Subject: Survey vehicle for 6000 m

We map the seabed for science and for salvage, and need a free-swimming, unmanned underwater vehicle that flies programmed lines close to the bottom. Please design it for four vehicles a year.

It works down to 6000 m, where the sea presses with 61 MPa, and stays in salt water for weeks in a season. One charge must give 22 hours at a mean draw of 500 W, surveying at 1.5 m/s, with 2 m/s in hand for short spells against a current. Going down and coming up must not eat into that charge. If power, computer or a dry compartment fails, it must still come up. On deck and on the crane, nothing heavy may drop from it.

It carries our usual sensors, about 40 kg in air: side-scan and forward sonar, Doppler log, inertial unit, camera and strobe, water probe, acoustic modem and emergency transponder. It also needs a satellite aerial and a flashing beacon. We charge it and read its data on deck without opening the hull, overnight, in 12 hours.

Our cradle takes a round hull of 710 mm. Overall it may be 4.4 m long, 1.0 m wide and 1.2 m high, and weigh 1000 kg in air. One crane hook lifts it: allow 21 kN, which is twice the weight with trapped water. At recovery the crew catches a line from the bow with a boat hook, and the winch hauls on it with up to 17 kN. The ship rolls, so either pull can lead 20 degrees off its line.

The builder is a general marine workshop. It works metal, plastics, foam and sheet, by machining, forming, welding and printing, and buys castings, forgings, mouldings, gears, coatings, circuit boards and subsea electrics from the usual suppliers.

# The design

**What 6000 m asks**

Pressure decides the layout, since every dry litre needs a thick wall. Energy is 500 W × 22 h = 11 kWh. The hull must be 710 mm across for the cradle.

| Choice | Option | Result |
|---|---|---|
| Hull | One dry aluminium tube, 710 outside | At 300 MPa it needs an 82 mm wall. Three metres weigh 1360 kg and displace 1220 kg of water, so it sinks empty |
| | **Flooded hull, foam on a spine, small dry housings** | Taken |
| Descent and ascent | Drive down and up with fins | At 1.5 m/s and 25° this takes 2.6 h each way, about a fifth of the charge at 390 W |
| | **Drop weights** | Taken; steel stays on the seabed |
| Tail drives | Dry motors | Shaft seals would hold 61 MPa |
| | **Oil at sea pressure** | Taken; seals see about 0.5 bar |

**Three dry housings**

Two housings hold five 1.6 kWh packs each; the third holds the electronics. The tubes are 260 outside and 200 inside. Hoop stress at the bore is 2 × 61 × 130² / (130² − 100²) = 299 MPa. Aluminium 7075-T6 yields at 400 MPa in this thickness. Titanium grade 2, at 275 MPa, would leave no margin with the same wall.

Each tube has a flat cap for connectors and a dome at the other end. Both seal with two O-rings and back-up rings. Caps and domes carry zinc anodes.

**Floating level at the bottom**

Twelve blocks and the nose float are syntactic foam of 0.55 g/cm³: 645 litres lift 645 × (1.025 − 0.55) = 306 kg. The foam shrinks by up to 0.85 % at depth. Its bolts therefore pass through 12 mm sleeves in 19 mm holes, and the lower blocks have room to shrink round the yokes.

The vehicle displaces 845 litres and gains an estimated 8 kg of lift on the way down, so it is trimmed for the bottom, where it cruises 3.5 kg light. Flooded bays aft and 22 lead plates of 3 kg forward set the trim. Two of the 24 places stay free for the tank.

**Down, up and home**

A 13 kg bundle of chain round a steel core takes it down and is dropped near the bottom. Dropping a 24 kg steel weight brings it up. A foam float in the nose carries the recovery line out, pushed by a 128 N spring.

All three are held by 10 mm rods, drawn by oil-filled actuators of 400 N. In air the ascent weight pulls with 24 × 9.81 = 235 N. In a steep dive its rod needs an estimated 200 N to draw.

The ascent weight has two further ways to go: the self-powered transponder opens its latch by a separate lead, and a galvanic link parts after three days. A branch of that lead opens the descent latch too. On deck a pin holds each weight whatever its latch does, and a snap clip grips the pin's handle until a line draws it.

**Pushing and steering**

With a drag coefficient taken as 0.2 on 0.396 m², drag at 2 m/s is 162 N. At 60 % propeller efficiency that takes 540 W at the shaft. A 330 mm pitch with 15 % slip turns at 7.1 rev/s, so torque is 12 N m; the direct-drive motor gives 14, and 32 at peak. At 1.5 m/s drag is 91 N, or about 285 W electrical at 80 % motor efficiency. With about 103 W for electronics and sensors this makes 390 W.

Two angular-contact bearings take the thrust beside the shaft seal.

Each fin pair shares a 20 mm cross shaft. A fin of 0.074 m², stalled at 2 m/s with a force coefficient of 1, feels about 152 N. With the force at 45 % of the chord and the yaw shaft at 17 %, the lever is 71 mm, so the pair needs 22 N m. The yaw gear motor gives 10 N m × 3 × 0.9 = 27. Pitch is geared 4.7 to 1 and limited to the same torque. Stops act at 27°, beyond the working 25°.

The acetal collar that encloses the drives shortens by up to 0.9 mm at depth. Each aluminium bracket therefore hangs on its gear's hub and slides on two pins, so the gear centres stay true.

**Hook and line**

The bail is a V of 20 mm rod of titanium grade 5, bolted through the spine, with a spreader between its knees. A straight 21 kN lift gives an estimated 190 MPa against 830. The line is spliced through the 20 mm nose frame, where 17 kN at 20° gives an estimated 160 MPa. It leaves over the rounded mouth of the line locker, a titanium tube welded to that frame.

**Pieces and processes for four a year**

At this number nothing pays for a moulding tool. Only the blades are cast.

| Pieces | Material | Process and what it asks |
|---|---|---|
| Blocks | Syntactic foam | Routed from two sides, painted; 11 mm pocket corners, terraces in deep wells |
| Spine | Titanium grade 2 | Box 80 × 100 × 8, sawn and drilled |
| Saddles, arms, frames, yokes | Titanium grade 2 | Laser-cut 10 and 20 mm plate; all but the yokes welded to the spine |
| Housings | Aluminium 7075-T6 | Turned, hard anodised |
| Collar | Acetal | Turned, milled |
| Front bulkhead | Titanium grade 2 | Turned |
| Bail with spreader and pads | Titanium grade 5 | Rod bent hot; plate laser-cut and welded on |
| Motor bulkhead, housing, seal cover, propeller hub | Aluminium 6061-T6 | Turned, anodised |
| Shafts | Stainless 316 | Turned, ground |
| Fin gears and pinions | Phosphor bronze; 42CrMo4 | Milled or turned, hobbed |
| Blades | Aluminium A356 | Investment cast, shank milled |
| Fins, mast, cone, panels | PA12 | Printed, painted |
| Guards, safety pins | Stainless 316 | Bent rod; guards welded, pins drilled for a line |
| Weights | Mild steel | Turned or laser-cut, zinc plated |

Motors, bearings, seals, packs, actuators, sensors, connectors, snap clips, chain and lead are bought.

**Cables**

Moulded cables run beside the spine in clamps and end in keyed wet-mate plugs. Loops of 110 mm let the transducer, the transponder and the panel units be drawn out and unplugged. No cable crosses a moving joint.

**Building and opening it**

1. Weld the spine; fit releases, belly sensors, tail and lead.
2. Bolt on the upper blocks from the fore deck aft, then the bail.
3. Raise the closed housings from below, clamp them with yokes and plug them in.
4. Fit the lower blocks and the nose deck, then cone, fins and propeller.
5. Load the float and both weights, push in the pins and trim in a tank.

A battery housing comes out downward once its lower blocks and yokes are off. Charging needs only the deck socket.

**Check against the brief**

| Target | Verdict |
|---|---|
| 61 MPa | To be tested; tubes have 400/299 = 1.34 against yield, port edges an estimated 300 MPa |
| 22 h at 500 W | To be tested; packs of 24 Ah would hold just 11 kWh when new, with no reserve for cold water or ageing. Those of 35 Ah have the same size and hold 10 × 47 V × 35 Ah = 16.5 kWh, or 11.8 after an assumed 20 % for ageing and 10 % for cold |
| 1.5 and 2 m/s | To be tested; rests on the assumed drag |
| Descent and ascent without the charge | Partly met: the weights do both and the propeller rests, but electronics and sensors still draw up to 103 W; the packs leave 11.8 − 11 = 0.8 kWh for this, or 8 h. That asks a mean of 12 000 m / 8 h = 0.42 m/s, still to be worked out from weights and drag; if it is slower, the sensors need a switched supply |
| Comes up after a failure | Partly met: there are three ways to drop the weight, but two of them use the same latch. If the electronics housing floods before the chain is dropped, about 12 kg of water leaves the vehicle too heavy to surface with the chain aboard. The transponder therefore opens the descent latch too, by a branch of its separate lead; whether its output can drive both actuators at once is to be tested. A flooded battery housing is worse: beside 34.5 kg of packs at about 2.5 kg/l, some 13 of its 27 litres fill, against 16 kg of lift at the surface with both weights gone. This space must be worked out before release, and partly filled with foam if the lift left is too small |
| Nothing heavy drops on deck | Partly met: nothing drops while the pins are in, which the crew must check before a lift. Friction alone could lose a pin as the ship rolls, so a clip holds each handle with 30 N, where the heavier pin weighs 0.3 kg × 9.81 = 3 N. It opens to a pull on a line, as the pins are drawn when the vehicle already hangs over the water. From then on the latches alone hold, so the pins must stay in until the hull is awash; a weight that comes back undropped needs its pin again before the lift, pushed in from a boat, which is still to be tried |
| About 40 kg of sensors | Met; 40.7 kg fitted |
| Charge in 12 h | To be tested; at constant current the packs take 10 × 35 Ah / 25 A = 14 h from empty, but 11.8 kWh / 47 V / 25 A = 10.0 h after a full dive; the tail of the charge comes on top. From empty it is missed: 350 Ah / 12 h = 29 A needs a stronger charger and larger fuses |
| Data read on deck | Met for access, by a deck socket to the computer; the time isn't shown, and needs a dive's data volume and the link's rate |
| Aerial and beacon | Met: GPS and Iridium aerial on the mast, xenon beacon with its own battery |
| 710 mm cradle | Met by the hull; pads must avoid the side-scan arrays, 12 mm proud from station 1490 to 2390, the strap at 1330 and the handles of the safety pins |
| 4.4 × 1.0 × 1.2 m | Met: 3.95 with the rope's eye, 0.88, 1.07 |
| 1000 kg | Met: 862 kg rated, 883 estimated with the descent chain |
| 21 kN lift, 20° lead | To be tested; sideways, 7.2 kN × 103 mm / 2 legs / 785 mm³ = 470 MPa. With 33 MPa of direct pull added, a bail of grade 2 would hold to about 10°, which tag lines cannot ensure on a rolling ship. Grade 5 has 830 / (470 + 33) = 1.65 against yield. The 103 mm counts on the foam to hold the legs at the deck, which a proof pull at 20° to the side must show |
| 17 kN haul, 20° lead | **Missed at the locker's mouth.** The frame has an estimated 160 MPa against 275, but the line bends sharply at the mouth. A parted line whips back at the crew, so the mouth needs a wider radius, to be found by breaking lines over it at 20° |
| Weeks in salt water | To be tested; the aluminium relies on its anodising and anodes |

Other weak spots: the belly block is only 10 mm thick beside the yoke ears, the line bends over a 6 mm lip, and the galvanic link is renewed for each dive.

The wider mouth for the line is not in the model that follows. Release waits for it, for the lift left with a flooded battery housing, and for a proof pull on bail and line.

design.py (build123d, millimetres) builds the pieces and their assembly, and ends with product, the parts list, where each made piece names the folder of its shop programs. Its other words: bodies: what moves as one, the first standing still; joins: how the copies of a body hold; joints: a tree, each at 0 in the pose drawn; couples: gears, screws, belts and cables; springs: their two ends; cables: drawn only; order: each copy with the way it comes from, and how far; show: about six seconds of the product at work; yearly: how many are made in a year; spec: the ratings, loads, sizes and flows of such a product; drives: what moves each axis; balances: it walks, flies, swims or balances. Part 1 of 5:

FILE: design.py
"""Deep-water survey vehicle for 6000 m: buoyancy blocks on a titanium spine, three dry housings and an oil-filled tail."""
import functools
import math
from collections import namedtuple

from build123d import *


# Stations x run aft from the nose, heights z from the hull's axis; port is -y.
UP, DOWN, AFT, FORE, PORT, STARBOARD = (0, 0, 1), (0, 0, -1), (1, 0, 0), (-1, 0, 0), (0, -1, 0), (0, 1, 0)
PITCH = {3: 0.5, 4: 0.7, 5: 0.8, 6: 1, 8: 1.25, 10: 1.5, 12: 1.75, 12.7: 1.27, 18: 1.5, 24: 1.5}
FINE_THREADS = (12.7, 18, 24)  # of the connectors; 12.7 is 1/2-20 UNF
CLEAR = {3: 3.4, 4: 4.5, 5: 5.5, 6: 6.6, 8: 9, 12: 13, 18: 19, 20: 21, 24: 25}

# Hull
HULL_R = 355
NOSE_X, FORE_X, MID_X, AFT_X, WAIST_X, TAIL_X, COLLAR_X = 90, 390, 1330, 2580, 2760, 2880, 3495  # where each section begins
BELLY_X = 720  # a further seam in the lower half
NOSE_Z, NOSE_R, COLLAR_R = 135, 102, 148
SEAM = 1  # each block stands back from its seams
BOW = [(NOSE_X, NOSE_R, NOSE_Z), (140, 136, 130), (200, 166, 121), (290, 204, 102), (FORE_X, 238, 80), (500, 269, 59), (620, 296, 40),
       (760, 321, 22), (900, 338, 10), (1050, 350, 3), (1200, HULL_R, 0), (MID_X, HULL_R, 0)]  # station, radius, height of the centre
STERN = [(AFT_X, HULL_R), (TAIL_X, 336), (3100, 294), (3300, 231), (COLLAR_X, COLLAR_R)]  # station, radius
CORNER = 11  # inside corners of routed pockets
STEP, TERRACE = 100, 17  # deep wells widen by a terrace at each step, to let the spindle in
SLEEVE_D, SLEEVE_L, SLEEVE_FLANGE_D, SLEEVE_FLANGE = 12, 48, 27, 4  # slack in their holes, as the blocks shrink by up to 0.85 % at depth
SLEEVE_HOLE, BOLT_WELL, PLUG_D, PLUG_L, CABLE_HOLE, DRAIN_D = 19, 34, 38, 12, 25, 16
GROOVE_W, GROOVE_DEPTH = 4, 2.4  # for O-rings of 3 cord, squeezed by a fifth
INSERTS = {4: (7, 14), 6: (10, 12), 8: (12, 16), 12: (20, 30)}  # thread: diameter and length of the insert that is potted into foam or nylon for it

# Wet-mate connectors: thread and its length, hexagon, the nose and its reach, the plug and its reach
Shell = namedtuple("Shell", "thread shank flats nose nose_end plug plug_end")
SIGNAL, PANEL, POWER = Shell(12.7, 13, 22, 15, 35, 21, 58), Shell(18, 13, 24, 15, 35, 21, 58), Shell(24, 18, 32, 22, 48, 35, 85)
SOCKET_HEX, POWER_WAY, PANEL_WAY = 10, 38, 34
SERVICE_LOOP = 110  # a cable runs so far past a fitting and back, so that the fitting can be drawn out and unplugged

# Spine and saddles
SPINE_W, SPINE_H, SPINE_WALL, SPINE_X, END_PLATE, NOSE_PLATE = 80, 100, 8, 264, 10, 20
SPINE_END = COLLAR_X - END_PLATE
CHANNEL = 80  # half width of the way for spine and cables
SADDLE_T, SEAT_R, YOKE_R, YOKE_FOOT, YOKE_FOOT_W, YOKE_BOLT = 20, 133, 154, 156.5, 24, 143
YOKE_EAR, YOKE_EAR_Y, YOKE_NECK_Y, YOKE_FILLET = 60, 151, 133.5, 3  # a screw pulls with 4 to 8 kN, which gives 85 MPa in the neck and 160 in its fillet
LINER_T = 4  # squeezed by a quarter
BED_R = YOKE_R + 3  # the belly block touches only the foot of each yoke, and has room to shrink
FOOT_ROOM, EAR_ROOM = 3.5, 22  # room to shrink into: under the feet of the electronics housing's yokes, and fore and aft of a battery yoke's middle
BATTERY_SADDLES, ELECTRONICS_SADDLES = (1680, 2425), (960, 1200)
HOLE_LEAD = dict(zip(BATTERY_SADDLES, (-1.5, 1.5)))  # the middle blocks' holes lie further apart than their bolts: 10 of travel for 6.3 of shrinkage
SADDLE_BOLT_Y, WING_BOLT_Y, WING_Y = 130, 230, 250
BOW_ARMS, AFT_ARMS, ARM_BOLT_Y, ARM_TOP_BOLT_Y, ARM_Y = (425, 690), 2690, 190, 110, 204
CROSS_ARMS = (*BOW_ARMS, AFT_ARMS)
HARNESS_Y, HARNESS_Z, HARNESS_W, HARNESS_H = 60, 50, 24, 46
WINDOW, WINDOW_CORNER = [(50, 29), (72, 29), (90, 50), (90, 88), (50, 88)], 8  # for the harness: a power plug passes with 5 to spare
CLAMP_STATIONS, CLAMP_SCREW, CLAMP_T, CLAMP_FOOT = (560, 2130, 3230), 37, 15, 8
TRIM_PLATE, TRIM_Y, TRIM_Z, TRIM_BOLT = (150, 72, 25), 157, 38, 35
TRIM_PLATES = (4, 4, 4, 4, 3, 3)  # six stacks of lead with four places each; they are set in the tank for the lift at the working depth

# Pressure housings
HOUSING_D, HOUSING_BORE, SEAL_BORE, SPIGOT_L, LID_FLANGE, LID_PCD = 260, 200, 202, 34, 30, 234
MOUTH_D, MOUTH_L = 206, 6  # leads the O-rings in at 18 degrees
CAP_BOSS_D, CAP_BOSS = 200, 30  # thickens a flat cap where its ports are
DOME_R, DOME_WALL = 102, 18
BATTERY_X, BATTERY_L, BATTERY_Y, BATTERY_Z = 1645, 850, 155, -85
ELECTRONICS_X, ELECTRONICS_L, ELECTRONICS_Z = 870, 400, -145
PACKS, PACK_D, PACK_L, PACK_PCD, PACK_SPACER, PACK_ROD, ROD_SUNK, DISC_T = 5, 196, 144, 140, 50, 810, 18, 8
CHASSIS_T, CHASSIS_W, CHASSIS_L, CHASSIS_LEG, CHASSIS_WAY, CHASSIS_SCREWS = 4, 120, 320, 40, 11, ((-40, 26), (40, 26))
FAN_SIDE, FAN_T, FAN_Z, FAN_HOLES = 60, 25, -42, [(x, y) for x in (-25, 25) for y in (-25, 25)]

# Deck fittings
MAST_X, MAST_FLOOR, MAST_H, MAST_FOOT, MAST_PLATE, AERIAL_SCREWS = 780, 330, 298, (110, 56), (150, 76, 12), ((-20, 0), (20, 0))
BEACON_X, BEACON_FLOOR, BEACON_D = 945, 335, 70
TRANSDUCER_X, TRANSDUCER_FLOOR, TRANSDUCER_BASE, TRANSDUCER_FLANGE = 2050, 343, 112, 20
TRANSDUCER_SCREWS = [(x, y) for x in (-46, 46) for y in (-46, 46)]
TRANSPONDER_X, TRANSPONDER_FLOOR, TRANSPONDER_D = 2215, 275, 120
LUG_SCREWS, LUG_FLOOR, LUG_W, LUG_T = (-73, 73), 337, 24, 8  # the transponder hangs on two sunk lugs, screwed from the deck
FOOT_BOLT = 35  # bolts each side of the mast's cable
FAIRING_X, FAIRING_L, FAIRING_W, FAIRING_FLOOR, FAIRING_BOLT, FAIRING_LEAD = 205, 150, 72, 252, 75, 120
SONAR_D, SONAR_L, SONAR_RISE, SONAR_SUNK, SONAR_SCREW_AT, SONAR_SCREW_ANGLE = 60, 85, 33, 42, 27, 45
ROD_D, ROD_BEND, GUARD_Y, GUARD_FEET_Y, GUARD_DEPTH = 10, 15, 58, 95, 315
PAD_REACH, PAD_W, PAD_T = 18, 22, 4  # each leg of a guard has a foot with one screw
MAST_HOOP = [(676, 0, GUARD_DEPTH), (676, 0, 350), (706, 0, 590), (850, 0, 590), (1010, 0, 392), (1010, 0, GUARD_DEPTH)]
DECK_HOOP = [(1967, GUARD_FEET_Y, GUARD_DEPTH), (1967, GUARD_FEET_Y, 356), (2003, GUARD_Y, 470), (2272, GUARD_Y, 470), (2372, GUARD_FEET_Y, 356), (2372, GUARD_FEET_Y, GUARD_DEPTH)]
BAIL_X, BAIL_SPAN, BAIL_D, BAIL_BEND, BAIL_KNEE, BAIL_APEX = 1822, 160, 20, 30, 343, 448  # the hook hangs in the apex, so that the legs pull straight
BAIL_PAD_X, BAIL_PAD = 80, (40, 40, 8)
BAIL_END, BAIL_HOLE, BAIL_FLOOR, SPREADER_T = -32, 27, 325, 10
BAIL = [(-BAIL_SPAN / 2, 0, BAIL_END), (-BAIL_SPAN / 2, 0, BAIL_KNEE), (0, 0, BAIL_APEX), (BAIL_SPAN / 2, 0, BAIL_KNEE), (BAIL_SPAN / 2, 0, BAIL_END)]
STRAP_W, STRAP_T, STRAP_TAIL, BUCKLE_ANGLE, BUCKLE_L, BUCKLE_BASE = 25, 2, (45, 70), 72, 50, 2
Panel = namedtuple("Panel", "x angle length width corner floor holes way screws")  # angle: from the top toward port; floor: from the axis; way: of the holes behind it
VENT = Panel(1830, 33, 210, 60, CORNER, 339, (-80, -30, 30, 80), CABLE_HOLE, ())
SHORE = Panel(1800, 49, 160, 70, 34, 298, (-30, 30), POWER_WAY, (-62, 62))
SWITCH = Panel(1975, 52, 70, 52, 25, 325, (0,), PANEL_WAY, (-24, 24))
PROBE = Panel(2955, 66, 100, 70, 20, 295, (0,), CABLE_HOLE, (-28, 28))
ARRAY_X, ARRAY_L, ARRAY_W, ARRAY_T, ARRAY_SUNK, ARRAY_ANGLE, ARRAY_SCREWS, ARRAY_LEAD = 1940, 900, 60, 12, 6.5, 132, (-380, -130, 130, 380), -420
ARRAY_SLIDE = 6  # each way, at all screws but the first, as the block shrinks at depth

# Releases and belly sensors
FLOAT_LATCH_X, DESCENT_X, ASCENT_X = 304, 630, 1540  # both weights hang ahead of the centre of lift: the vehicle sinks nose down and rises nose up
CLEVIS_L, CLEVIS_H, CLEVIS_SLOT, CLEVIS_FLOOR, CLEVIS_SCREWS = 60, 55, 14.5, 20, [(x, y) for x in (-21, 21) for y in (-23, 23)]
LATCH_H, LATCH_D, LATCH_STROKE, ACTUATOR_D, ACTUATOR_L = NOSE_Z - SPINE_H, 10, 34, 44, 95
ACTUATOR_PILOT_D, ACTUATOR_PILOT, ACTUATOR_FLANGE_W, ACTUATOR_FLANGE, ACTUATOR_SCREWS = 16, 12, 58, 8, ((15, -23), (15, 23))  # two screws hold it and clock its connector
STUD_D, STUD_EYE, STUD_THREAD, STUD_TIP, TONGUE_T, TONGUE_ROOT = 20, 46, 28, 13, 14, 12  # the last: from the eye back to the shoulders that stop it
GALVANIC_D, GALVANIC_L = 24, 36
HUNG = -LATCH_H - STUD_EYE  # the foot of a stud that hangs in its latch
LOCKER_D, LOCKER_BORE, LOCKER_LIP, LINE_D, LINE_HOLES = 134, 120, 6, 8, ((-29, -25), (29, -25))
LOCKER_END = SPINE_X - NOSE_PLATE
SPRING_D, SPRING_WIRE, SPRING_COILS, SPRING_FREE, SPRING_L = 50, 3, 12, 287, 62  # pushes the float with 128 N, and until its stud has left the locker
SPRING_SUNK = 8  # its end coil is sprung into the nose frame, and stays there
WEIGHT_D, WEIGHT_L, WEIGHT_WELL, CHAIN_WELL, HANGER_D, HANGER_T, STRANDS, CORE_D, CORE_L = 136, 215, 152, 220, 150, 12, 6, 80, 135
# On deck and on the crane a safety pin holds each weight; it is pushed in from starboard, and drawn once the vehicle is over the water
Lock = namedtuple("Lock", "x z tip wall")  # tip, wall: y of the pin's end, and of the recess that its handle lies in
DESCENT_LOCK, ASCENT_LOCK = Lock(DESCENT_X, -70, -150, 255), Lock(ASCENT_X + 61, -295, -72, 72)  # through the stud; along a groove of the weight
LOCK_D, LOCK_LEAD, LOCK_HOLE, LOCK_GRIP, LOCK_HANDLE, LOCK_GROOVE = 10, 2, 11, 25, 55, (16, 108)
PIN_CLIP_W, PIN_CLIP_L, PIN_CLIP_AT, PIN_LINE_AT, PIN_LINE_D = 16, 14, -28, -43, 4  # a clip on the recess's wall grips the handle, and a line through the handle draws the pin
STROBE_X, CAMERA_X, OPTICS_D, STROBE_WELL, CAMERA_WELL, LOG_X, LOG_D = 460, 3275, 90, 100, 110, 3060, 200
OPTICS_FOOT, OPTICS_PILOT, OPTICS_SCREWS = (112, 64, 6), 8, ((-48, -24), (48, 24))  # a pilot centres each on the spine, and two screws set its heading
NAV_T, NAV_SPINE, NAV_LOG, NAV_INERTIAL_Y, INERTIAL_D, INERTIAL_H = 10, [(x, y) for x in (-90, 90) for y in (-20, 20)], [(x, y) for x in (-42, 42) for y in (-58, 58)], 155, 140, 105

# Tail; lengths run aft from the collar's front
COLLAR_L, COLLAR_END_R, COLLAR_LAND, COLLAR_BORE, BULKHEAD_D, COLLAR_SEAM = 245, 122, 16, 202, 208, 155
YAW_AT, PITCH_AT = 39, 60  # at 17 and 25 % of the mean chord, so that the flow centres the fins
BULKHEAD_L, MOTOR_BULKHEAD_AT = 24, 204
RIM_SCREWS = (9, 232)
RIM_D, RIM_ENDS, RIM_LEAD = 211, (13.5, 225), 3  # the bore is wider where the screws pierce it, and the O-rings pass their holes untouched
DOWELS, DOWEL_D, DOWEL_L, DOWEL_OUT, DOWEL_SLOT = (6, 239), 5, 12, 3, 10  # each bulkhead is clocked by a pin in a slot of the collar
FIN_TIP, FIN_END, FIN_RANGE = 440, 250, 25
FIN_ROWS = [(115, -42, 40), (175, -35, 39), (235, -24, 35), (295, -9, 30), (350, 11, 24), (395, 35, 19), (425, 62, 14), (FIN_TIP, 92, 10)]  # span, leading edge, thickness
FIN_ROOT = [(-50, 178), (10, 154), (FIN_END + 10, 126)]  # clears the hull by 6
AXIS = FIN_TIP  # the lower fin's tip is at the floor
SHAFT_D, FIN_SHAFT, FIN_PINS, FIN_BOSS = 20, 235, (170, 210), 138
SPOT_R, SPOT_D, LIP_SEAL_D, LIP_SEAL_W, BUSH_D, BUSH_L, BUSH_FLANGE = 130, 46, 35, 7, 25, 20, 2
SEAL_SEAT = 0.5 + LIP_SEAL_W + BUSH_FLANGE
MODULE, PINION_TEETH, BACKLASH = 1.5, 18, 0.1
Drive = namedtuple("Drive", "at teeth sector")  # teeth of the full wheel, and half the angle that is kept of it; each end lies in the root of a gap
YAW, PITCH_DRIVE = Drive(YAW_AT, 54, 23), Drive(PITCH_AT, 84, 23.5)  # both gear motors lie aft of the shafts, one behind the other
GEAR_FACE, BRACKET_T, WHEEL_AT, WHEEL_W, WHEEL_HUB, WHEEL_PIN, PEG_R, PEG_D = 50, 10, 63, 12, 23, 46, 25, 8  # along the fin shaft, from the hull's axis
WHEEL_HUB_D, MAGNET_L, READER, READER_R, READER_SCREW = 28, 6, (12, 48, 15), 22, 20  # a Hall sensor reads each shaft's angle from a ring magnet
GEAR_MOTOR_D, GEAR_MOTOR_BOSS, GEAR_MOTOR_PCD, GEAR_MOTOR_SHAFT, BRACKET_EAR = 42, 25, 35, 12, 12
# Each bracket hangs by an eye on its wheel's hub, and its foot slides on two pins: the collar shortens by 0.9 at depth, and the mesh keeps its centres
EYE_D, EYE_PLAY, FOOT_GAP, BRACKET_PIN_Y, BRACKET_PIN_D, BRACKET_PIN_L, BRACKET_PIN_SUNK = 40, 0.08, 2, 33, 6, 30, 12
STATOR_D, STATOR_BORE, STACK, STACK_AT, ROTOR_BORE, AIR_GAP = 150, 116, 40, 250, 98, 0.6
MOTOR_D, MOTOR_FLANGE_D, MOTOR_FLANGE, MOTOR_PCD, MOTOR_BACK = 166, 200, 10, 184, 316
NOSE_BEARING_AT, BEARINGS_AT, SEAL_AT, COVER_AT, COVER_PCD = 214, 304, 334, 338, 70
CONE_ROWS = [(COLLAR_L + 1, COLLAR_END_R), (290, 114), (325, 97), (352, 72), (370, 45)]
CONE_WALL, CONE_PCD = 5, 144
HUB_AT, BLADE_AT, DRIVE_PIN_AT, DRIVE_PIN_D, SHAFT_END, PROPELLER_R, PROPELLER_PITCH, PROPELLER_POSE = 372, 398, 378, 5, 414, 260, 330, 50
TAIL_BOLTS = [(s * y, z) for s in (-1, 1) for y, z in ((66, -45), (58, 55))]
TAIL_SOCKETS, COMPENSATOR_D, COMPENSATOR_L, COMPENSATOR_Z = [(-64, 8), (64, 8)], 100, 95, -56  # the sockets: signal, power
TAIL_HEADERS, HEADER_SIZE, HEADER_PLUG = [(-48, -48), (48, -48)], (30, 16, 12), (26, 12, 22)  # inside the front bulkhead

Arc = namedtuple("Arc", "d z radius")  # in a turned outline: an arc to this point
Turned = namedtuple("Turned", "outline grooves threads", defaults=((), ()))  # outline: (diameter, z, chamfer) round the half section; grooves: (z, width, diameter)
Bore = namedtuple("Bore", "at along d depth tap tap_depth countersink ream", defaults=(0, 0, 0, 0))
Pocket = namedtuple("Pocket", "x y length width corner floor")
Bay = namedtuple("Bay", "plan floor")  # a pocket with a convex plan
Well = namedtuple("Well", "x y d floor")
Trough = namedtuple("Trough", "y z radius span", defaults=(0,))  # along x; span: flat floor between two centres
Block = namedtuple("Block", "start end side split inner outer inner_wells outer_wells troughs panels reliefs", defaults=((), (), ()))  # reliefs: pockets in a trough's wall


def polar(radius, angle):
    return radius * math.cos(math.radians(angle)), radius * math.sin(math.radians(angle))


def ring_of(count, pcd, first=0):
    return [polar(pcd / 2, first + 360 * k / count) for k in range(count)]


def tapped(at, along, size, length, through=False):
    core = round((size - PITCH[size]) * 20) / 20
    return Bore(at, along, core, length + (4 if through else 2) * PITCH[size] + 0.3 * core, size, length + 2 * PITCH[size] * through)


def reamed(at, along, size, depth):
    return Bore(at, along, size - 0.2, depth, ream=size)


def potted(at, along, size):
    """For a threaded insert and its glue."""
    d, length = INSERTS[size]
    return Bore(at, along, d + 0.2, length + 3 + 0.3 * d)


def centres(drive):
    """Of pinion and wheel, with room for the play in the bracket's eye."""
    return MODULE * (PINION_TEETH + drive.teeth) / 2 + 0.1


def corners(outline):
    """A turned outline as (radius, z, arc radius), with its chamfers cut."""
    out = []
    for k, point in enumerate(outline):
        here = Vector(point[0] / 2, point[1])
        if isinstance(point, Arc) or len(point) == 2:
            out.append((here.X, here.Y, getattr(point, "radius", 0)))
            continue
        for other in (outline[k - 1], outline[(k + 1) % len(outline)]):
            cut = here + (Vector(other[0] / 2, other[1]) - here).normalized() * point[2]
            out.append((cut.X, cut.Y, 0))
    return out


def half_section(turned):
    points = corners(turned.outline)
    widest = max(p[0] for p in points)
    with BuildSketch(Plane.XZ) as section:
        with BuildLine():
            for a, b in zip(points, points[1:] + points[:1]):
                RadiusArc(a[:2], b[:2], -b[2]) if b[2] else Line(a[:2], b[:2])
        make_face()
        for z, width, d in turned.grooves:
            with Locations((d / 2, z)):
                Rectangle(widest, width, align=Align.MIN, mode=Mode.SUBTRACT)
    return section.sketch


def drilled(bores):
    """The room that each drill, reamer, tap and countersink leaves."""
    rooms = []
    for bore in bores:
        mouth, full = (bore.tap or bore.ream or bore.d) / 2, bore.depth - 0.3 * bore.d
        side = [(mouth, -1)]
        if bore.countersink:
            side = [(bore.countersink / 2 + 2, -2), (mouth, bore.countersink / 2 - mouth)]
        if bore.tap:
            side += [(mouth, bore.tap_depth), (bore.d / 2, bore.tap_depth)]
        side += [(side[-1][0], full), (0, bore.depth), (0, side[0][1])]
        face = Face(Wire.make_polygon([(r, 0, z) for r, z in side]))
        rooms.append(Plane(bore.at, z_dir=bore.along).location * Solid.revolve(face, 360, Axis.Z))
    return rooms


def outline_of(pocket):
    with BuildSketch() as sketch:
        if isinstance(pocket, Bay):
            Polygon(*pocket.plan, align=None)
            fillet(sketch.vertices(), CORNER)
        else:
            with Locations((pocket.x, pocket.y)):
                Circle(pocket.corner) if pocket.length == pocket.width == 2 * pocket.corner else RectangleRounded(pocket.length, pocket.width, pocket.corner)
    return sketch.sketch


# ---------------------------------------------------------------- hull blocks
@functools.cache
def bow():
    with BuildPart() as body:
        for x, radius, centre in BOW:
            with BuildSketch(Plane((x, 0, centre), x_dir=STARBOARD, z_dir=AFT).rotated((-37, 0, 0))):
                Circle(radius)
        loft()
    return body.part


@functools.cache
def midbody():
    return Solid.make_cylinder(HULL_R, AFT_X - MID_X, Plane((MID_X, 0, 0), x_dir=STARBOARD, z_dir=AFT))


@functools.cache
def stern():
    with BuildPart() as body:
        with BuildSketch():
            with BuildLine():
                Spline(STERN, tangents=((1, 0), (1, -0.48)))
                Polyline(STERN[-1], (COLLAR_X, 0), (AFT_X, 0), STERN[0])
            make_face()
        revolve(axis=Axis.X)
    return body.part


def skin_at(x):
    return bow() if x < MID_X else midbody() if x < AFT_X else stern()


def skin_height(x, y):
    return max(p.Z for p, _ in skin_at(x).find_intersection_points(Axis((x, y, 0), UP)))


def between(start, end, half, floor, y=0):
    return Pocket((start + end) / 2, y, end - start, 2 * half, CORNER, floor)


def round_pocket(x, y, d, floor):
    return Pocket(x, y, d, d, d / 2, floor)


def shaft_well(x, d, steps):
    return [round_pocket(x, 0, d + 2 * TERRACE * (steps - k), -STEP * k) for k in range(1, steps + 1)]


def actuator_room(x, floor):
    return between(x - 38, x + 38, 108, floor, y=62)


def cable_room(x):
    return between(x - 40, x + 40, CHANNEL - 2, SPINE_H + 18)


def lock_recess(lock):
    return between(lock.x - 22, lock.x + 22, 75, lock.z + 23, y=lock.wall + 75)


def lock_bore(lock, end):
    return Bore((lock.x, lock.wall, lock.z), PORT, LOCK_HOLE, lock.wall - end + 6)


@functools.cache
def plug_floor(x, y):
    return round(min(skin_height(x + dx, y + dy) for dx, dy in ring_of(4, PLUG_D))) - PLUG_L


@functools.cache
def pad_floor(x, y, way):
    return round(min(skin_height(x + way * reach, abs(y) + PAD_W / 2) for reach in (0, PAD_REACH))) - 1


# Sleeved bolts: station, y and the height of the face that the sleeve stands on
NOSE_BOLTS = [(225, -105, NOSE_Z), (225, 105, NOSE_Z)]
UPPER_BOLTS = [*NOSE_BOLTS, (520, 0, SPINE_H), (1110, 0, SPINE_H),
               *[(x, y, SPINE_H) for x in BATTERY_SADDLES for y in (-SADDLE_BOLT_Y, SADDLE_BOLT_Y)],
               *[(AFT_ARMS, y, SPINE_H) for y in (-ARM_TOP_BOLT_Y, ARM_TOP_BOLT_Y)], *[(x, 0, SPINE_H) for x in (2795, 2845, 2930, 3340)]]
LOWER_BOLTS = [(300, 0, 0), (355, 0, 0), *[(x, y, 0) for x in BOW_ARMS for y in (-ARM_BOLT_Y, ARM_BOLT_Y)],
               *[(x, y, 0) for x in ELECTRONICS_SADDLES for y in (-WING_BOLT_Y, WING_BOLT_Y)],
               *[(x, y, BATTERY_Z - YOKE_FOOT) for x in BATTERY_SADDLES for y in (-BATTERY_Y, BATTERY_Y)], *[(x, 0, 0) for x in (2608, 2852, 2910, 3372)]]
FITTING_BOLTS = [(FAIRING_X + FAIRING_BOLT, 0, FAIRING_FLOOR), (BEACON_X, 0, BEACON_FLOOR), *[(MAST_X + x, 0, MAST_FLOOR) for x in (-FOOT_BOLT, FOOT_BOLT)]]
DECK_LEADS = [FAIRING_X + FAIRING_LEAD, MAST_X, TRANSDUCER_X, TRANSPONDER_X]
GUARD_FEET = [(x, s * (y or GUARD_Y), way) for hoop in (MAST_HOOP, DECK_HOOP) for s in (-1, 1) for (x, y, _), way in ((hoop[0], -1), (hoop[-1], 1))]  # way: toward the screw
BAIL_LEGS = (BAIL_X - BAIL_SPAN / 2, BAIL_X + BAIL_SPAN / 2)


def holes_for(bolts):
    return [(x + HOLE_LEAD.get(x, 0), y, z) for x, y, z in bolts]


def upper_block(start, end, split=SEAM, inner=(), outer=(), troughs=(), panels=()):
    own = lambda items: [item for item in items if start < item[0] < end]
    if start >= FORE_X:
        inner = [between(start - 30, end + 30, CHANNEL, SPINE_H), *[cable_room(x) for x in DECK_LEADS if start < x < end], *inner]
    legs, holes = [x for x in BAIL_LEGS if start < x < end], holes_for(own(UPPER_BOLTS))
    outer = [*outer, *[round_pocket(x, y, PLUG_D, plug_floor(x, y)) for x, y, _ in holes],
             *[Pocket(x + way * PAD_REACH / 2, y, PAD_REACH + PAD_W + 1, PAD_W + 1, PAD_W / 2, pad_floor(x, y, way)) for x, y, way in own(GUARD_FEET)]]
    inner_wells = [*[Well(x, y, SLEEVE_HOLE, z + SLEEVE_L + 8) for x, y, z in holes], *[Well(x, y, BOLT_WELL, z - SLEEVE_L) for x, y, z in own(FITTING_BOLTS)],
                   *[Well(x, 0, BAIL_HOLE, 190) for x in legs]]
    outer_wells = [*[Well(x, y, BOLT_WELL, z + SLEEVE_L) for x, y, z in holes], *[Well(x, y, SLEEVE_HOLE, z - SLEEVE_L - 8) for x, y, z in own(FITTING_BOLTS)],
                   *[Well(x, 0, CABLE_HOLE, max(split + 20, SPINE_H + 10)) for x in DECK_LEADS if start < x < end],
                   *[Well(x, 0, BAIL_HOLE, 185) for x in legs]]
    return Block(start, end, 1, split, inner, outer, inner_wells, outer_wells, troughs, panels)


def lower_block(start, end, split=0, inner=(), outer=(), troughs=(), reliefs=()):
    bolts = holes_for(bolt for bolt in LOWER_BOLTS if start < bolt[0] < end)
    inner_wells = [Well(x, y, SLEEVE_HOLE, z - SLEEVE_L - 8) for x, y, z in bolts if z == 0]
    outer_wells = [*[Well(x, y, BOLT_WELL, z - SLEEVE_L) for x, y, z in bolts], *[Well(x, y, SLEEVE_HOLE, z + 8) for x, y, z in bolts if z]]
    return Block(start, end, -1, split, inner, outer, inner_wells, outer_wells, troughs, reliefs=reliefs)


LOCKER_BED = Trough(0, NOSE_Z, LOCKER_D / 2 + 1.5)


def nose_upper():
    return upper_block(NOSE_X, FORE_X, NOSE_Z, troughs=[LOCKER_BED], outer=[between(NOSE_X - 20, FAIRING_X + FAIRING_L + 1, FAIRING_W / 2 + 1, FAIRING_FLOOR)],
                       inner=[between(SPINE_X - 24, FORE_X + 30, CHANNEL, NOSE_Z + 60), actuator_room(FLOAT_LATCH_X, NOSE_Z + 26)])


# Flooded bays as high as the spine: forward for the saddles and the lead, aft to bring the centre of lift under the bail
FORE_BAYS = [(409, 438, 210), (565, 703, 240), (835, 977, 256), (1187, MID_X + 30, 256)]  # front, back, half width
WAIST_BAY_X, WAIST_BAY_Y = 2000, 265
LOOP_ROOMS = between(1590, WAIST_BAY_X + 30, 125, SPINE_H), between(PROBE.x - 30, LOG_X, 40, SPINE_H, y=-100)  # for the service loops
TAIL_BAY = [(TAIL_X + 120, 250), (3200, 200), (3400, 110)]  # station, half width


def bay(stations, floor):
    return Bay([*stations, *[(x, -y) for x, y in reversed(stations)]], floor)


def fore_upper():
    return upper_block(FORE_X, MID_X, inner=[between(*room, SPINE_H) for room in FORE_BAYS],
                       outer=[Pocket(MAST_X, 0, MAST_PLATE[0] + 2, MAST_PLATE[1] + 2, CORNER + 1, MAST_FLOOR), round_pocket(BEACON_X, 0, BEACON_D + 2, BEACON_FLOOR)])


def mid_upper():
    return upper_block(MID_X, AFT_X, inner=[between(WAIST_BAY_X, AFT_X + 30, WAIST_BAY_Y, SPINE_H), LOOP_ROOMS[0], *[between(x - 16, x + 16, BATTERY_Y + YOKE_R + 8, SPINE_H) for x in BATTERY_SADDLES]],
                       outer=[Pocket(TRANSDUCER_X, 0, TRANSDUCER_BASE + 2, TRANSDUCER_BASE + 2, CORNER, TRANSDUCER_FLOOR), round_pocket(TRANSPONDER_X, 0, TRANSPONDER_D + 2, TRANSPONDER_FLOOR - 2),
                              Pocket(TRANSPONDER_X, 0, 2 * LUG_SCREWS[1] + LUG_W + 2, LUG_W + 2, LUG_W / 2, LUG_FLOOR), Pocket(BAIL_X, 0, BAIL_SPAN + BAIL_HOLE + 6, BAIL_HOLE + 4, CORNER, BAIL_FLOOR)],
                       troughs=[Trough(y, BATTERY_Z, SEAT_R + 3) for y in (-BATTERY_Y, BATTERY_Y)], panels=[VENT, SHORE, SWITCH])


def aft_upper():
    return upper_block(AFT_X, WAIST_X, inner=[between(AFT_X - 30, WAIST_X + 30, WAIST_BAY_Y, SPINE_H)])


def waist_upper():
    return upper_block(WAIST_X, TAIL_X, inner=[between(WAIST_X - 30, TAIL_X + 30, WAIST_BAY_Y, SPINE_H)])


def tail_upper():
    return upper_block(TAIL_X, COLLAR_X, panels=[PROBE],
                       inner=[bay(TAIL_BAY, SPINE_H), round_pocket(LOG_X, NAV_INERTIAL_Y, INERTIAL_D + 20, INERTIAL_H + 5), between(TAIL_X - 30, LOG_X, 95, SPINE_H, y=145), LOOP_ROOMS[1],
                              between(3380, COLLAR_X + 30, 88, 80), between(SPINE_END - 25, COLLAR_X + 30, 60, SPINE_H + 12)])


def nose_lower():
    return lower_block(NOSE_X, FORE_X, NOSE_Z, troughs=[LOCKER_BED],
                       inner=[between(SPINE_X - 42, FORE_X + 30, CHANNEL, NOSE_Z - 40), between(SPINE_X - 24, FORE_X + 30, CHANNEL - TERRACE, 0), actuator_room(FLOAT_LATCH_X, NOSE_Z - 26),
                              between(FLOAT_LATCH_X - 20, FORE_X + 30, 20, 20, y=56)])


CHAIN_MOUTH = round_pocket(DESCENT_X, 0, CHAIN_WELL, 5 - 2 * STEP)
ELECTRONICS_BAY = [(690, 194, -36), (690, 177, -146), (815, 160, -256), (832, 112, -280), (935, 82, ELECTRONICS_Z - YOKE_FOOT - FOOT_ROOM)]  # terraces: front, half width, floor


def bow_lower():
    pin_bed = Pocket(DESCENT_X, 0, 2 * CORNER + 2, 2 * (10 - DESCENT_LOCK.tip), CORNER, DESCENT_LOCK.z - LOCK_HOLE / 2)
    return lower_block(FORE_X, BELLY_X, outer=[round_pocket(STROBE_X, 0, STROBE_WELL, 5 - 1.2 * STEP), CHAIN_MOUTH, lock_recess(DESCENT_LOCK)],
                       inner=[round_pocket(STROBE_X, 0, STROBE_WELL, 2 - 1.2 * STEP), Pocket(STROBE_X, 0, OPTICS_FOOT[0] + 8, OPTICS_FOOT[1] + 8, CORNER, -16), *shaft_well(DESCENT_X, CHAIN_WELL, 2),
                              actuator_room(DESCENT_X, -LATCH_H - 26), pin_bed, between(STROBE_X, DESCENT_X, 66, -34), between(STROBE_X, DESCENT_X, 36, -STEP)])


def fore_lower():
    return lower_block(BELLY_X, MID_X, outer=[CHAIN_MOUTH], inner=[*[between(start, MID_X + 30, half, floor) for start, half, floor in ELECTRONICS_BAY],
                                                                  between(BELLY_X - 30, ELECTRONICS_X, DOME_R + 4, ELECTRONICS_Z - DOME_R - 3)])


EAR_ROOMS = [between(x - EAR_ROOM, x + EAR_ROOM, half, BATTERY_Z - YOKE_EAR - below, y=s * (BATTERY_Y + YOKE_BOLT - 20)) for x in BATTERY_SADDLES for s in (-1, 1) for half, below in ((32, 2), (30, 10))]  # for ear and screw head


def mid_lower():
    return lower_block(MID_X, AFT_X, inner=[between(MID_X - 30, AFT_X + 30, BATTERY_Y + BED_R + TERRACE - 1, -STEP / 2)], troughs=[Trough(0, BATTERY_Z, BED_R, span=2 * BATTERY_Y)],
                       outer=[round_pocket(ASCENT_X, 0, WEIGHT_WELL, BATTERY_Z - BED_R + 2), lock_recess(ASCENT_LOCK)], reliefs=EAR_ROOMS)


DOME_ROOMS = [between(AFT_X - 30, 2660, half, floor, y=s * BATTERY_Y) for half, floor in ((110, -STEP), (90, -175)) for s in (-1, 1)]
AFT_BAY = [(2636, 2824, 280, -100), (2653, 2807, 228, -200), (2670, 2790, 130, -280)]  # terraces: front, back, half width, floor
KEEL_BAY = [(2940, 262), (3140, 224), (3342, 128)]  # station, half width


def aft_lower():
    return lower_block(AFT_X, TAIL_X, inner=[*[between(*terrace) for terrace in AFT_BAY], *DOME_ROOMS])


LOG_MOUTH = round_pocket(LOG_X, 0, LOG_D + 50, -262)  # clears the beams, which slant by 30 degrees
COMPENSATOR_ROOM = between(COLLAR_X - COMPENSATOR_L - 10, COLLAR_X + 30, COMPENSATOR_D / 2 + 4, COMPENSATOR_Z - COMPENSATOR_D / 2 - 3)


def tail_lower():
    return lower_block(TAIL_X, COLLAR_X, outer=[LOG_MOUTH, round_pocket(LOG_X, 0, LOG_D + 10, -2 * STEP - 12), round_pocket(CAMERA_X, 0, CAMERA_WELL, 5 - 2 * STEP)],
                       inner=[bay(KEEL_BAY, -STEP), round_pocket(LOG_X, 0, LOG_D + 10 + 2 * TERRACE, -STEP - 4), round_pocket(LOG_X, 0, LOG_D + 10, -2 * STEP - 14),
                              *shaft_well(CAMERA_X, CAMERA_WELL, 2), between(3395, COLLAR_X + 30, 88, -66), COMPENSATOR_ROOM])


def trough_section(trough, side):
    with BuildSketch(Plane.YZ) as section:
        with Locations((trough.y, trough.z)):
            SlotCenterToCenter(trough.span, 2 * trough.radius) if trough.span else Circle(trough.radius)
            with Locations((0, -side * HULL_R / 2)):
                Rectangle(trough.span + 2 * trough.radius, HULL_R)
    return section.sketch


def panel_plane(panel):
    return Plane((panel.x, 0, 0), x_dir=AFT, z_dir=UP).rotated((panel.angle, 0, 0)).offset(panel.floor)


def routed(block, bores=()):
    """One half section of the hull, with what is routed from its flat side and from outside."""
    with BuildPart() as piece:
        add(skin_at((block.start + block.end) / 2))
        with Locations(((block.start + block.end) / 2, 0, block.split + block.side * HULL_R)):
            Box(block.end - block.start - 2 * SEAM, 3 * HULL_R, 2 * HULL_R, mode=Mode.INTERSECT)
        for trough in block.troughs:
            extrude(Pos(block.start, 0, 0) * trough_section(trough, block.side), block.end - block.start, dir=AFT, mode=Mode.SUBTRACT)
        for pockets, wells, way in (([*block.inner, *block.reliefs], block.inner_wells, -block.side), (block.outer, block.outer_wells, block.side)):
            for pocket in (*pockets, *[round_pocket(*well) for well in wells]):
                extrude(Pos(0, 0, pocket.floor) * outline_of(pocket), 2 * HULL_R, dir=(0, 0, way), mode=Mode.SUBTRACT)
        for panel in block.panels:
            with BuildSketch(panel_plane(panel)):
                RectangleRounded(panel.length + 1, panel.width + 1, panel.corner + 0.5)
            extrude(amount=HULL_R, mode=Mode.SUBTRACT)
            with BuildSketch(panel_plane(panel)):
                with Locations([(x, 0) for x in panel.holes]):
                    Circle(panel.way / 2)
            extrude(amount=CHANNEL - 4 - panel.floor, mode=Mode.SUBTRACT)
        if bores:
            add(drilled(bores), mode=Mode.SUBTRACT)
    return piece.part


def on_flank(x, side, radius=HULL_R):
    return (x, side * radius * math.sin(math.radians(ARRAY_ANGLE)), radius * math.cos(math.radians(ARRAY_ANGLE)))


def drains(stations, floor):
    return [Bore((x, 0, floor), DOWN, DRAIN_D, 125) for x in stations]


def guard_bores(feet):
    return [bore for x, y, way in feet for bore in (Bore((x, y, pad_floor(x, y, way)), DOWN, ROD_D + 0.4, pad_floor(x, y, way) - GUARD_DEPTH + 4), potted((x + way * PAD_REACH, y, pad_floor(x, y, way)), DOWN, 6))]


def fore_upper_bores():
    return [*guard_bores(GUARD_FEET[:4]), *[Bore((x, 200, SPINE_H), UP, DRAIN_D, 208) for x in (650, 1280)]]  # these two let the air out of the bays


def panel_bores(*panels):
    return [potted(tuple(panel_plane(panel).from_local_coords((x, 0, 0))), tuple(-panel_plane(panel).z_dir), 4) for panel in panels for x in panel.screws]


def mid_upper_bores():
    return [*guard_bores(GUARD_FEET[4:]), *[potted((TRANSDUCER_X + x, y, TRANSDUCER_FLOOR), DOWN, 6) for x, y in TRANSDUCER_SCREWS],
            *[potted((TRANSPONDER_X + x, 0, LUG_FLOOR), DOWN, 6) for x in LUG_SCREWS], *panel_bores(SHORE, SWITCH)]


TAIL_UPPER_BORES = [*panel_bores(PROBE), Bore((LOG_X, NAV_INERTIAL_Y, INERTIAL_H + 5), UP, DRAIN_D, 165)]  # the last lets the air out
BOW_LOWER_BORES = [lock_bore(DESCENT_LOCK, -DESCENT_LOCK.tip)]
FORE_LOWER_BORES, AFT_LOWER_BORES, TAIL_LOWER_BORES = drains((1080, 1280), ELECTRONICS_BAY[-1][2]), drains((2695, 2730, 2765), AFT_BAY[-1][3]), drains((3425,), COMPENSATOR_ROOM.floor)
NOSE_LOWER_BORES = [potted(bolt, DOWN, 8) for bolt in NOSE_BOLTS]
MID_LOWER_BORES = [bore for s in (-1, 1) for bore in (*[potted(on_flank(ARRAY_X + x, s), on_flank(0, s, -1), 6) for x in ARRAY_SCREWS],
                                                      Bore(on_flank(ARRAY_X + ARRAY_LEAD, s), on_flank(0, s, -1), CABLE_HOLE, 50))]
MID_LOWER_BORES += [*drains((2500,), BATTERY_Z - BED_R), lock_bore(ASCENT_LOCK, ASCENT_LOCK.tip)]


# Every block is syntactic foam, glass microspheres in epoxy, of 0.55 g/cm3 and rated for 61 MPa; lift and trim are worked out for it; listed as foam
def make_nose_upper_block():
    return routed(nose_upper())


def make_fore_upper_block():
    return routed(fore_upper(), fore_upper_bores())


def make_mid_upper_block():
    return routed(mid_upper(), mid_upper_bores())


def make_aft_upper_block():
    return routed(aft_upper())


def make_waist_upper_block():
    return routed(waist_upper())


def make_tail_upper_block():
    return routed(tail_upper(), TAIL_UPPER_BORES)


def make_nose_lower_block():
    return routed(nose_lower(), NOSE_LOWER_BORES)


def make_bow_lower_block():
    return routed(bow_lower(), BOW_LOWER_BORES)


def make_fore_lower_block():
    return routed(fore_lower(), FORE_LOWER_BORES)


def make_mid_lower_block():
    return routed(mid_lower(), MID_LOWER_BORES)


def make_aft_lower_block():
    return routed(aft_lower(), AFT_LOWER_BORES)


def make_tail_lower_block():
    return routed(tail_lower(), TAIL_LOWER_BORES)


SLEEVE = Turned([(8.6, 0), (SLEEVE_D, 0, 0.5), (SLEEVE_D, SLEEVE_L), (SLEEVE_FLANGE_D, SLEEVE_L), (SLEEVE_FLANGE_D, SLEEVE_L + SLEEVE_FLANGE, 0.5), (8.6, SLEEVE_L + SLEEVE_FLANGE)])
PLUG_GROOVE, PLUG_GROOVE_D = 3, PLUG_D - 2 * GROOVE_DEPTH  # an O-ring holds the plug in
PLUG = Turned([(0, 0), (PLUG_D - 0.3, 0, 1), (PLUG_D - 0.3, PLUG_L, 1), (0, PLUG_L)], [(PLUG_GROOVE, GROOVE_W, PLUG_GROOVE_D)])
PLUG_BORES = [Bore((0, 0, PLUG_L), DOWN, 4, PLUG_L + 3)]  # floods the well, and takes a hook


def make_bolt_sleeve():
    with BuildPart() as sleeve:
        revolve(half_section(SLEEVE), Axis.Z)
    return sleeve.part


def make_bolt_plug():
    with BuildPart() as plug:
        revolve(half_section(PLUG), Axis.Z)
        add(drilled(PLUG_BORES), mode=Mode.SUBTRACT)
    return plug.part


# ---------------------------------------------------------------- spine
def spine_bores():
    top = lambda x, y, size: tapped((x, y, SPINE_H), DOWN, size, SPINE_WALL, True)
    under = lambda x, y, size: tapped((x, y, 0), UP, size, SPINE_WALL, True)
    return [*[top(x, y, 8) for x, y, z in UPPER_BOLTS if y == 0], *[under(x, y, 8) for x, y, z in LOWER_BOLTS if y == 0],
            *[top(FLOAT_LATCH_X + x, y, 6) for x, y in CLEVIS_SCREWS], *[under(at + x, y, 6) for at in (DESCENT_X, ASCENT_X) for x, y in CLEVIS_SCREWS],
            *[under(at + x, y, 6) for at in (STROBE_X, CAMERA_X) for x, y in OPTICS_SCREWS], *[Bore((x, 0, 0), UP, OPTICS_PILOT, SPINE_WALL + 4) for x in (STROBE_X, CAMERA_X)],
            *[under(LOG_X + x, y, 8) for x, y in NAV_SPINE],
            *[Bore((x, 0, SPINE_H), DOWN, CLEAR[BAIL_D], SPINE_H + 10) for x in BAIL_LEGS],
            *[tapped((x, s * SPINE_W / 2, HARNESS_Z + z), (0, -s, 0), 5, SPINE_WALL, True) for x in CLAMP_STATIONS for s in (-1, 1) for z in (-CLAMP_SCREW, CLAMP_SCREW)],
            *[Bore((x, 0, SPINE_H), DOWN, 16, SPINE_H + 8) for x in (SPINE_X + 115, MID_X + 70, SPINE_END - 60)]]  # the last three flood and drain it


def make_spine():
    with BuildPart() as spine:
        with BuildSketch(Plane.YZ.offset(SPINE_X)):
            with Locations((0, SPINE_H / 2)):
                RectangleRounded(SPINE_W, SPINE_H, SPINE_WALL)
                Rectangle(SPINE_W - 2 * SPINE_WALL, SPINE_H - 2 * SPINE_WALL, mode=Mode.SUBTRACT)
        extrude(amount=SPINE_END - SPINE_X)
        add(drilled(spine_bores()), mode=Mode.SUBTRACT)
    return spine.part


def saddle_openings(seats=()):
    with BuildSketch() as openings:
        Polygon(*WINDOW, align=None)
        fillet(openings.vertices(), WINDOW_CORNER)
        mirror(about=Plane.YZ)
        with Locations((0, SPINE_H)):
            Rectangle(SPINE_W + 0.4 * bool(seats), 2 * SPINE_H)
        if seats:
            with Locations(seats):
                Circle(SEAT_R)
    return openings.sketch


def seat_bores(seats):
    return [tapped((y + s * YOKE_BOLT, z, SADDLE_T / 2), STARBOARD, 8, 22) for y, z in seats for s in (-1, 1)]


BATTERY_SEATS, ELECTRONICS_SEATS = [(-BATTERY_Y, BATTERY_Z), (BATTERY_Y, BATTERY_Z)], [(0, ELECTRONICS_Z)]
BATTERY_SADDLE_BORES = [*seat_bores(BATTERY_SEATS), *[tapped((s * SADDLE_BOLT_Y, SPINE_H, SADDLE_T / 2), PORT, 8, 16) for s in (-1, 1)]]
ELECTRONICS_SADDLE_BORES = [*seat_bores(ELECTRONICS_SEATS), *[tapped((s * WING_BOLT_Y, 0, SADDLE_T / 2), STARBOARD, 8, 16) for s in (-1, 1)],
                            *[tapped((s * TRIM_Y + y, TRIM_Z, SADDLE_T), DOWN, 8, SADDLE_T, True) for s in (-1, 1) for y in (-TRIM_BOLT, TRIM_BOLT)]]
CROSS_ARM_BORES = [tapped((ARM_BOLT_Y, 0, SADDLE_T / 2), STARBOARD, 8, 16), tapped((ARM_TOP_BOLT_Y, SPINE_H, SADDLE_T / 2), PORT, 8, 16),
                   *[tapped((TRIM_Y + y, TRIM_Z, SADDLE_T), DOWN, 8, SADDLE_T, True) for y in (-TRIM_BOLT, TRIM_BOLT)]]
YOKE_BORES = [*[Bore((s * YOKE_BOLT, 0, SADDLE_T / 2), PORT, CLEAR[8], YOKE_EAR + 4) for s in (-1, 1)], tapped((0, -YOKE_FOOT, SADDLE_T / 2), STARBOARD, 8, 15)]


def mirrored(points):
    return [*points, *[(-x, y) for x, y in reversed(points)]]


def battery_saddle_outline():
    with BuildSketch() as outline:
        Polygon(*mirrored([(BATTERY_Y + YOKE_R, BATTERY_Z), (BATTERY_Y + YOKE_R, -15), (BATTERY_Y + 85, 55), (BATTERY_Y + 5, SPINE_H)]), align=None)
        add(saddle_openings(BATTERY_SEATS), mode=Mode.SUBTRACT)
    return outline.sketch


def electronics_saddle_outline():
    with BuildSketch() as outline:
        Polygon(*mirrored([(YOKE_R, ELECTRONICS_Z), (YOKE_R, 0), (WING_Y, 0), (WING_Y, 32), (95, SPINE_H)]), align=None)
        add(saddle_openings(ELECTRONICS_SEATS), mode=Mode.SUBTRACT)
    return outline.sketch


def cross_arm_outline():
    with BuildSketch() as outline:
        Polygon((SPINE_W / 2, 0), (ARM_Y, 0), (ARM_Y, 52), (ARM_TOP_BOLT_Y + 12, SPINE_H), (SPINE_W / 2, SPINE_H), align=None)
        add(saddle_openings(), mode=Mode.SUBTRACT)
    return outline.sketch


def yoke_outline():
    with BuildSketch() as outline:
        Circle(YOKE_R)
        Rectangle(2 * YOKE_EAR_Y, YOKE_EAR, align=(Align.CENTER, Align.MAX))
        Polygon(*mirrored([(YOKE_NECK_Y, -YOKE_FOOT), (YOKE_NECK_Y, -YOKE_EAR), (YOKE_EAR_Y, -YOKE_EAR), (YOKE_EAR_Y, 0)]), align=None, mode=Mode.INTERSECT)
        fillet([outline.vertices().sort_by_distance((s * YOKE_NECK_Y, -YOKE_EAR, 0))[0] for s in (-1, 1)], YOKE_FILLET)
        Rectangle(YOKE_FOOT_W, YOKE_FOOT, align=(Align.CENTER, Align.MAX))
        Circle(SEAT_R, mode=Mode.SUBTRACT)
    return outline.sketch


def make_battery_saddle():
    with BuildPart() as saddle:
        extrude(battery_saddle_outline(), SADDLE_T, dir=UP)
        add(drilled(BATTERY_SADDLE_BORES), mode=Mode.SUBTRACT)
    return saddle.part

def make_electronics_saddle():
    with BuildPart() as saddle:
        extrude(electronics_saddle_outline(), SADDLE_T, dir=UP)
        add(drilled(ELECTRONICS_SADDLE_BORES), mode=Mode.SUBTRACT)
    return saddle.part


def make_cross_arm():
    with BuildPart() as arm:
        extrude(cross_arm_outline(), SADDLE_T, dir=UP)
        add(drilled(CROSS_ARM_BORES), mode=Mode.SUBTRACT)
    return arm.part


def make_yoke():
    with BuildPart() as yoke:
        extrude(yoke_outline(), SADDLE_T, dir=UP)
        add(drilled(YOKE_BORES), mode=Mode.SUBTRACT)
    return yoke.part


def plate_with_holes(outline, holes):
    with BuildSketch() as plate:
        add(outline)
        for d, points in holes:
            with Locations(points):
                Circle(d / 2, mode=Mode.SUBTRACT)
    return plate.sketch


def tail_frame_outline():
    with BuildSketch() as frame:
        Polygon(*mirrored([(84, -62), (84, 0), (76, 16), (76, 72), (50, SPINE_H + 9)]), align=None)
        fillet(frame.vertices(), 6)
        for (y, z), shell in zip(TAIL_SOCKETS, (SIGNAL, POWER)):
            with Locations((y * 1.3, z)):
                SlotCenterToCenter(0.6 * abs(y), shell.flats + 7, mode=Mode.SUBTRACT)
        with Locations((0, COMPENSATOR_Z - 20)):
            SlotCenterToCenter(40, COMPENSATOR_D + 4, rotation=90, mode=Mode.SUBTRACT)
    return plate_with_holes(frame.sketch, [(CLEAR[8], TAIL_BOLTS)])


def make_tail_frame():
    with BuildPart() as frame:
        extrude(tail_frame_outline(), END_PLATE, dir=UP)
    return frame.part


# The recovery line is spliced through two holes, which are eased on both sides; it pulls 10 above the weld, and a lead of 20 degrees gives 160 MPa there
NOSE_FRAME_BORES = [Bore((x, y, z), way, LINE_D + 4, NOSE_PLATE / 2 + 5, countersink=LINE_D + 9) for x, y in LINE_HOLES for z, way in ((0, UP), (NOSE_PLATE, DOWN))]
NOSE_LEG_W, STUD_WAY = 108, 32


def nose_frame_outline():
    with BuildSketch() as frame:
        RectangleRounded(NOSE_LEG_W, NOSE_Z, 12, align=(Align.CENTER, Align.MAX))
        Circle(LOCKER_D / 2)
    return plate_with_holes(frame.sketch, [(STUD_WAY, [(0, 0)])])


def make_nose_frame():
    with BuildPart() as frame:
        extrude(nose_frame_outline(), NOSE_PLATE, dir=UP)
        Cylinder(SPRING_D / 2, 2 * SPRING_SUNK, mode=Mode.SUBTRACT)
        add(drilled(NOSE_FRAME_BORES), mode=Mode.SUBTRACT)
    return frame.part


CLAMP_BORES = [Bore((x, CLAMP_FOOT, CLAMP_T / 2), PORT, CLEAR[5], CLAMP_FOOT + 3) for x in (-CLAMP_SCREW, CLAMP_SCREW)]


def cable_clamp_outline():
    reach = HARNESS_Y + HARNESS_W / 2 - SPINE_W / 2
    with BuildSketch() as outline:
        Rectangle(2 * CLAMP_SCREW + 14, CLAMP_FOOT, align=(Align.CENTER, Align.MIN))
        Rectangle(HARNESS_H + 14, reach + 6, align=(Align.CENTER, Align.MIN))
        fillet(outline.vertices().group_by(Axis.Y)[-1], 6)
        RectangleRounded(HARNESS_H, 2 * reach, 3, mode=Mode.SUBTRACT)
    return outline.sketch


def make_cable_clamp():
    with BuildPart() as clamp:
        extrude(cable_clamp_outline(), CLAMP_T, dir=UP)
        add(drilled(CLAMP_BORES), mode=Mode.SUBTRACT)
    return clamp.part


INERTIAL_SCREWS = [(x, NAV_INERTIAL_Y + y) for x in (-40, 40) for y in (-30, 40)]
LOG_LEAD = (0, -62)


def navigation_plate_outline():
    with BuildSketch() as plate:
        Polygon(*mirrored([(70, -95), (108, -40), (108, 40), (68, NAV_INERTIAL_Y + 62)]), align=None)
        fillet(plate.vertices(), 15)
    return plate_with_holes(plate.sketch, [(CLEAR[8], NAV_SPINE + NAV_LOG + INERTIAL_SCREWS), (26, [LOG_LEAD])])


def make_navigation_plate():
    with BuildPart() as plate:
        extrude(navigation_plate_outline(), NAV_T, dir=UP)
    return plate.part


# ---------------------------------------------------------------- pressure housings
# Hard-anodised 7075-T6, which in this thickness yields at 400 MPa: at 61 MPa the tubes carry 300, the domes 210, and the caps 150, or 300 at the edge of a port
LID_SCREWS, LID_SCREW_L = ring_of(6, LID_PCD), 60  # threaded to the head; they hold for 30, and the O-rings let go after 21
LID_GROOVES, LID_GROOVE_W, LID_GROOVE_D = (8, 21), 8.3, SEAL_BORE - 8  # for an O-ring of 5 cord, squeezed by a fifth, and a back-up ring on its dry side
LID_RING_D, BACKUP_W = LID_GROOVE_D - 2, 1.7  # the O-ring is stretched by 1 %
LID_ANODE, LID_ANODE_D, LID_ANODE_T = (0, LID_PCD / 2 - 1), 24, 12  # on a bare spot; the lid's screws join the tube to it
PACK_RODS = ring_of(3, PACK_PCD, 90)
BATTERY_SOCKET, ISOLATOR_SCREWS, BATTERY_PORTS, PACK_WAY = (0, -62), [(-36, 0), (36, 0)], [(-58, 44), (58, 44)], 22  # the ports: vacuum plug and relief valve
SIGNAL_PORTS = dict(zip(("bow", "aerial", "acoustics", "log", "fins", "navigation", "latches", "shore data", "arrays"), [*[polar(82, 6 + 28 * k) for k in range(7)], (20, -24), (-20, -24)]))
POWER_PORTS = {name: polar(77, -27 - 42 * k) for k, name in enumerate(("port battery", "shore power", "propeller", "starboard battery"))}
ELECTRONICS_PORTS, RELIEF_PORT = [(-18, 27), (18, 27)], (50, -5)  # vacuum plug and pressure sensor; the relief valve vents the emergency battery and any weep
CAP_FACE = -LID_FLANGE - CAP_BOSS
CAP_L = SPIGOT_L - CAP_FACE


def tube_turned(length):
    mouth = [(HOUSING_BORE, SPIGOT_L + 4), (SEAL_BORE, SPIGOT_L + 2), (SEAL_BORE, MOUTH_L)]
    return Turned([(MOUTH_D, 0), (HOUSING_D, 0, 1), (HOUSING_D, length, 1), (MOUTH_D, length), *[(d, length - z) for d, z in reversed(mouth)], *mouth])


def tube_bores(length):
    return [tapped((x, y, z), way, 6, LID_SCREW_L - LID_FLANGE + 2) for z, way in ((0, UP), (length, DOWN)) for x, y in LID_SCREWS]


def housing_tube(length):
    with BuildPart() as tube:
        revolve(half_section(tube_turned(length)), Axis.Z)
        add(drilled(tube_bores(length)), mode=Mode.SUBTRACT)
    return tube.part


def make_battery_tube():
    return housing_tube(BATTERY_L)


def make_electronics_tube():
    return housing_tube(ELECTRONICS_L)


# A lid's flange bears on z = 0, and its spigot points to +z
SPIGOT = [(HOUSING_D, -LID_FLANGE, 1), (HOUSING_D, 0, 0.5), (SEAL_BORE - 0.1, 0), (SEAL_BORE - 0.1, SPIGOT_L, 1.5)]
SPIGOT_GROOVES = [(z, LID_GROOVE_W, LID_GROOVE_D) for z in LID_GROOVES]
CAP = Turned([(0, CAP_FACE), (CAP_BOSS_D, CAP_FACE, 1), (CAP_BOSS_D, -LID_FLANGE - 3), Arc(CAP_BOSS_D + 6, -LID_FLANGE, -3), *SPIGOT, (0, SPIGOT_L)], SPIGOT_GROOVES)
DOME_INNER, DOME_POLE = DOME_R - DOME_WALL, 25
DOME = Turned([(0, -LID_FLANGE - math.sqrt(DOME_R ** 2 - DOME_POLE ** 2)), (2 * DOME_POLE, -LID_FLANGE - math.sqrt(DOME_R ** 2 - DOME_POLE ** 2)), Arc(2 * DOME_R, -LID_FLANGE, DOME_R), *SPIGOT,
               (2 * DOME_INNER, SPIGOT_L, 1), (2 * DOME_INNER, -LID_FLANGE), Arc(2 * DOME_POLE, -LID_FLANGE - math.sqrt(DOME_INNER ** 2 - DOME_POLE ** 2), -DOME_INNER),
               (0, -LID_FLANGE - math.sqrt(DOME_INNER ** 2 - DOME_POLE ** 2))], SPIGOT_GROOVES)
LID_BORES = [*[Bore((x, y, -LID_FLANGE), UP, CLEAR[6], LID_FLANGE + 4) for x, y in LID_SCREWS], tapped((*LID_ANODE, -LID_FLANGE), UP, 5, 10)]


def port(x, y, z, through, shell=SIGNAL):
    """For a bulkhead connector."""
    core = round((shell.thread - PITCH[shell.thread]) * 20) / 20
    return Bore((x, y, z), UP, core, through + 3 + 0.3 * core, shell.thread, shell.shank + 3)


BATTERY_CAP_BORES = [*LID_BORES, port(*BATTERY_SOCKET, CAP_FACE, CAP_L, POWER), *[port(x, y, CAP_FACE, CAP_L) for x, y in BATTERY_PORTS],
                     *[tapped((x, y, SPIGOT_L), DOWN, 8, ROD_SUNK + 2) for x, y in PACK_RODS], *[tapped((x, y, SPIGOT_L), DOWN, 5, 11) for x, y in ISOLATOR_SCREWS]]
ELECTRONICS_CAP_BORES = [*LID_BORES, *[port(x, y, CAP_FACE, CAP_L) for x, y in (*SIGNAL_PORTS.values(), *ELECTRONICS_PORTS, RELIEF_PORT)],
                         *[port(x, y, CAP_FACE, CAP_L, POWER) for x, y in POWER_PORTS.values()], *[tapped((x, y, SPIGOT_L), DOWN, 6, 14) for x, y in CHASSIS_SCREWS]]


def make_battery_cap():
    with BuildPart() as cap:
        revolve(half_section(CAP), Axis.Z)
        add(drilled(BATTERY_CAP_BORES), mode=Mode.SUBTRACT)
    return cap.part


def make_electronics_cap():
    with BuildPart() as cap:
        revolve(half_section(CAP), Axis.Z)
        add(drilled(ELECTRONICS_CAP_BORES), mode=Mode.SUBTRACT)
    return cap.part


def make_housing_dome():
    with BuildPart() as dome:
        revolve(half_section(DOME), Axis.Z)
        add(drilled(LID_BORES), mode=Mode.SUBTRACT)
    return dome.part
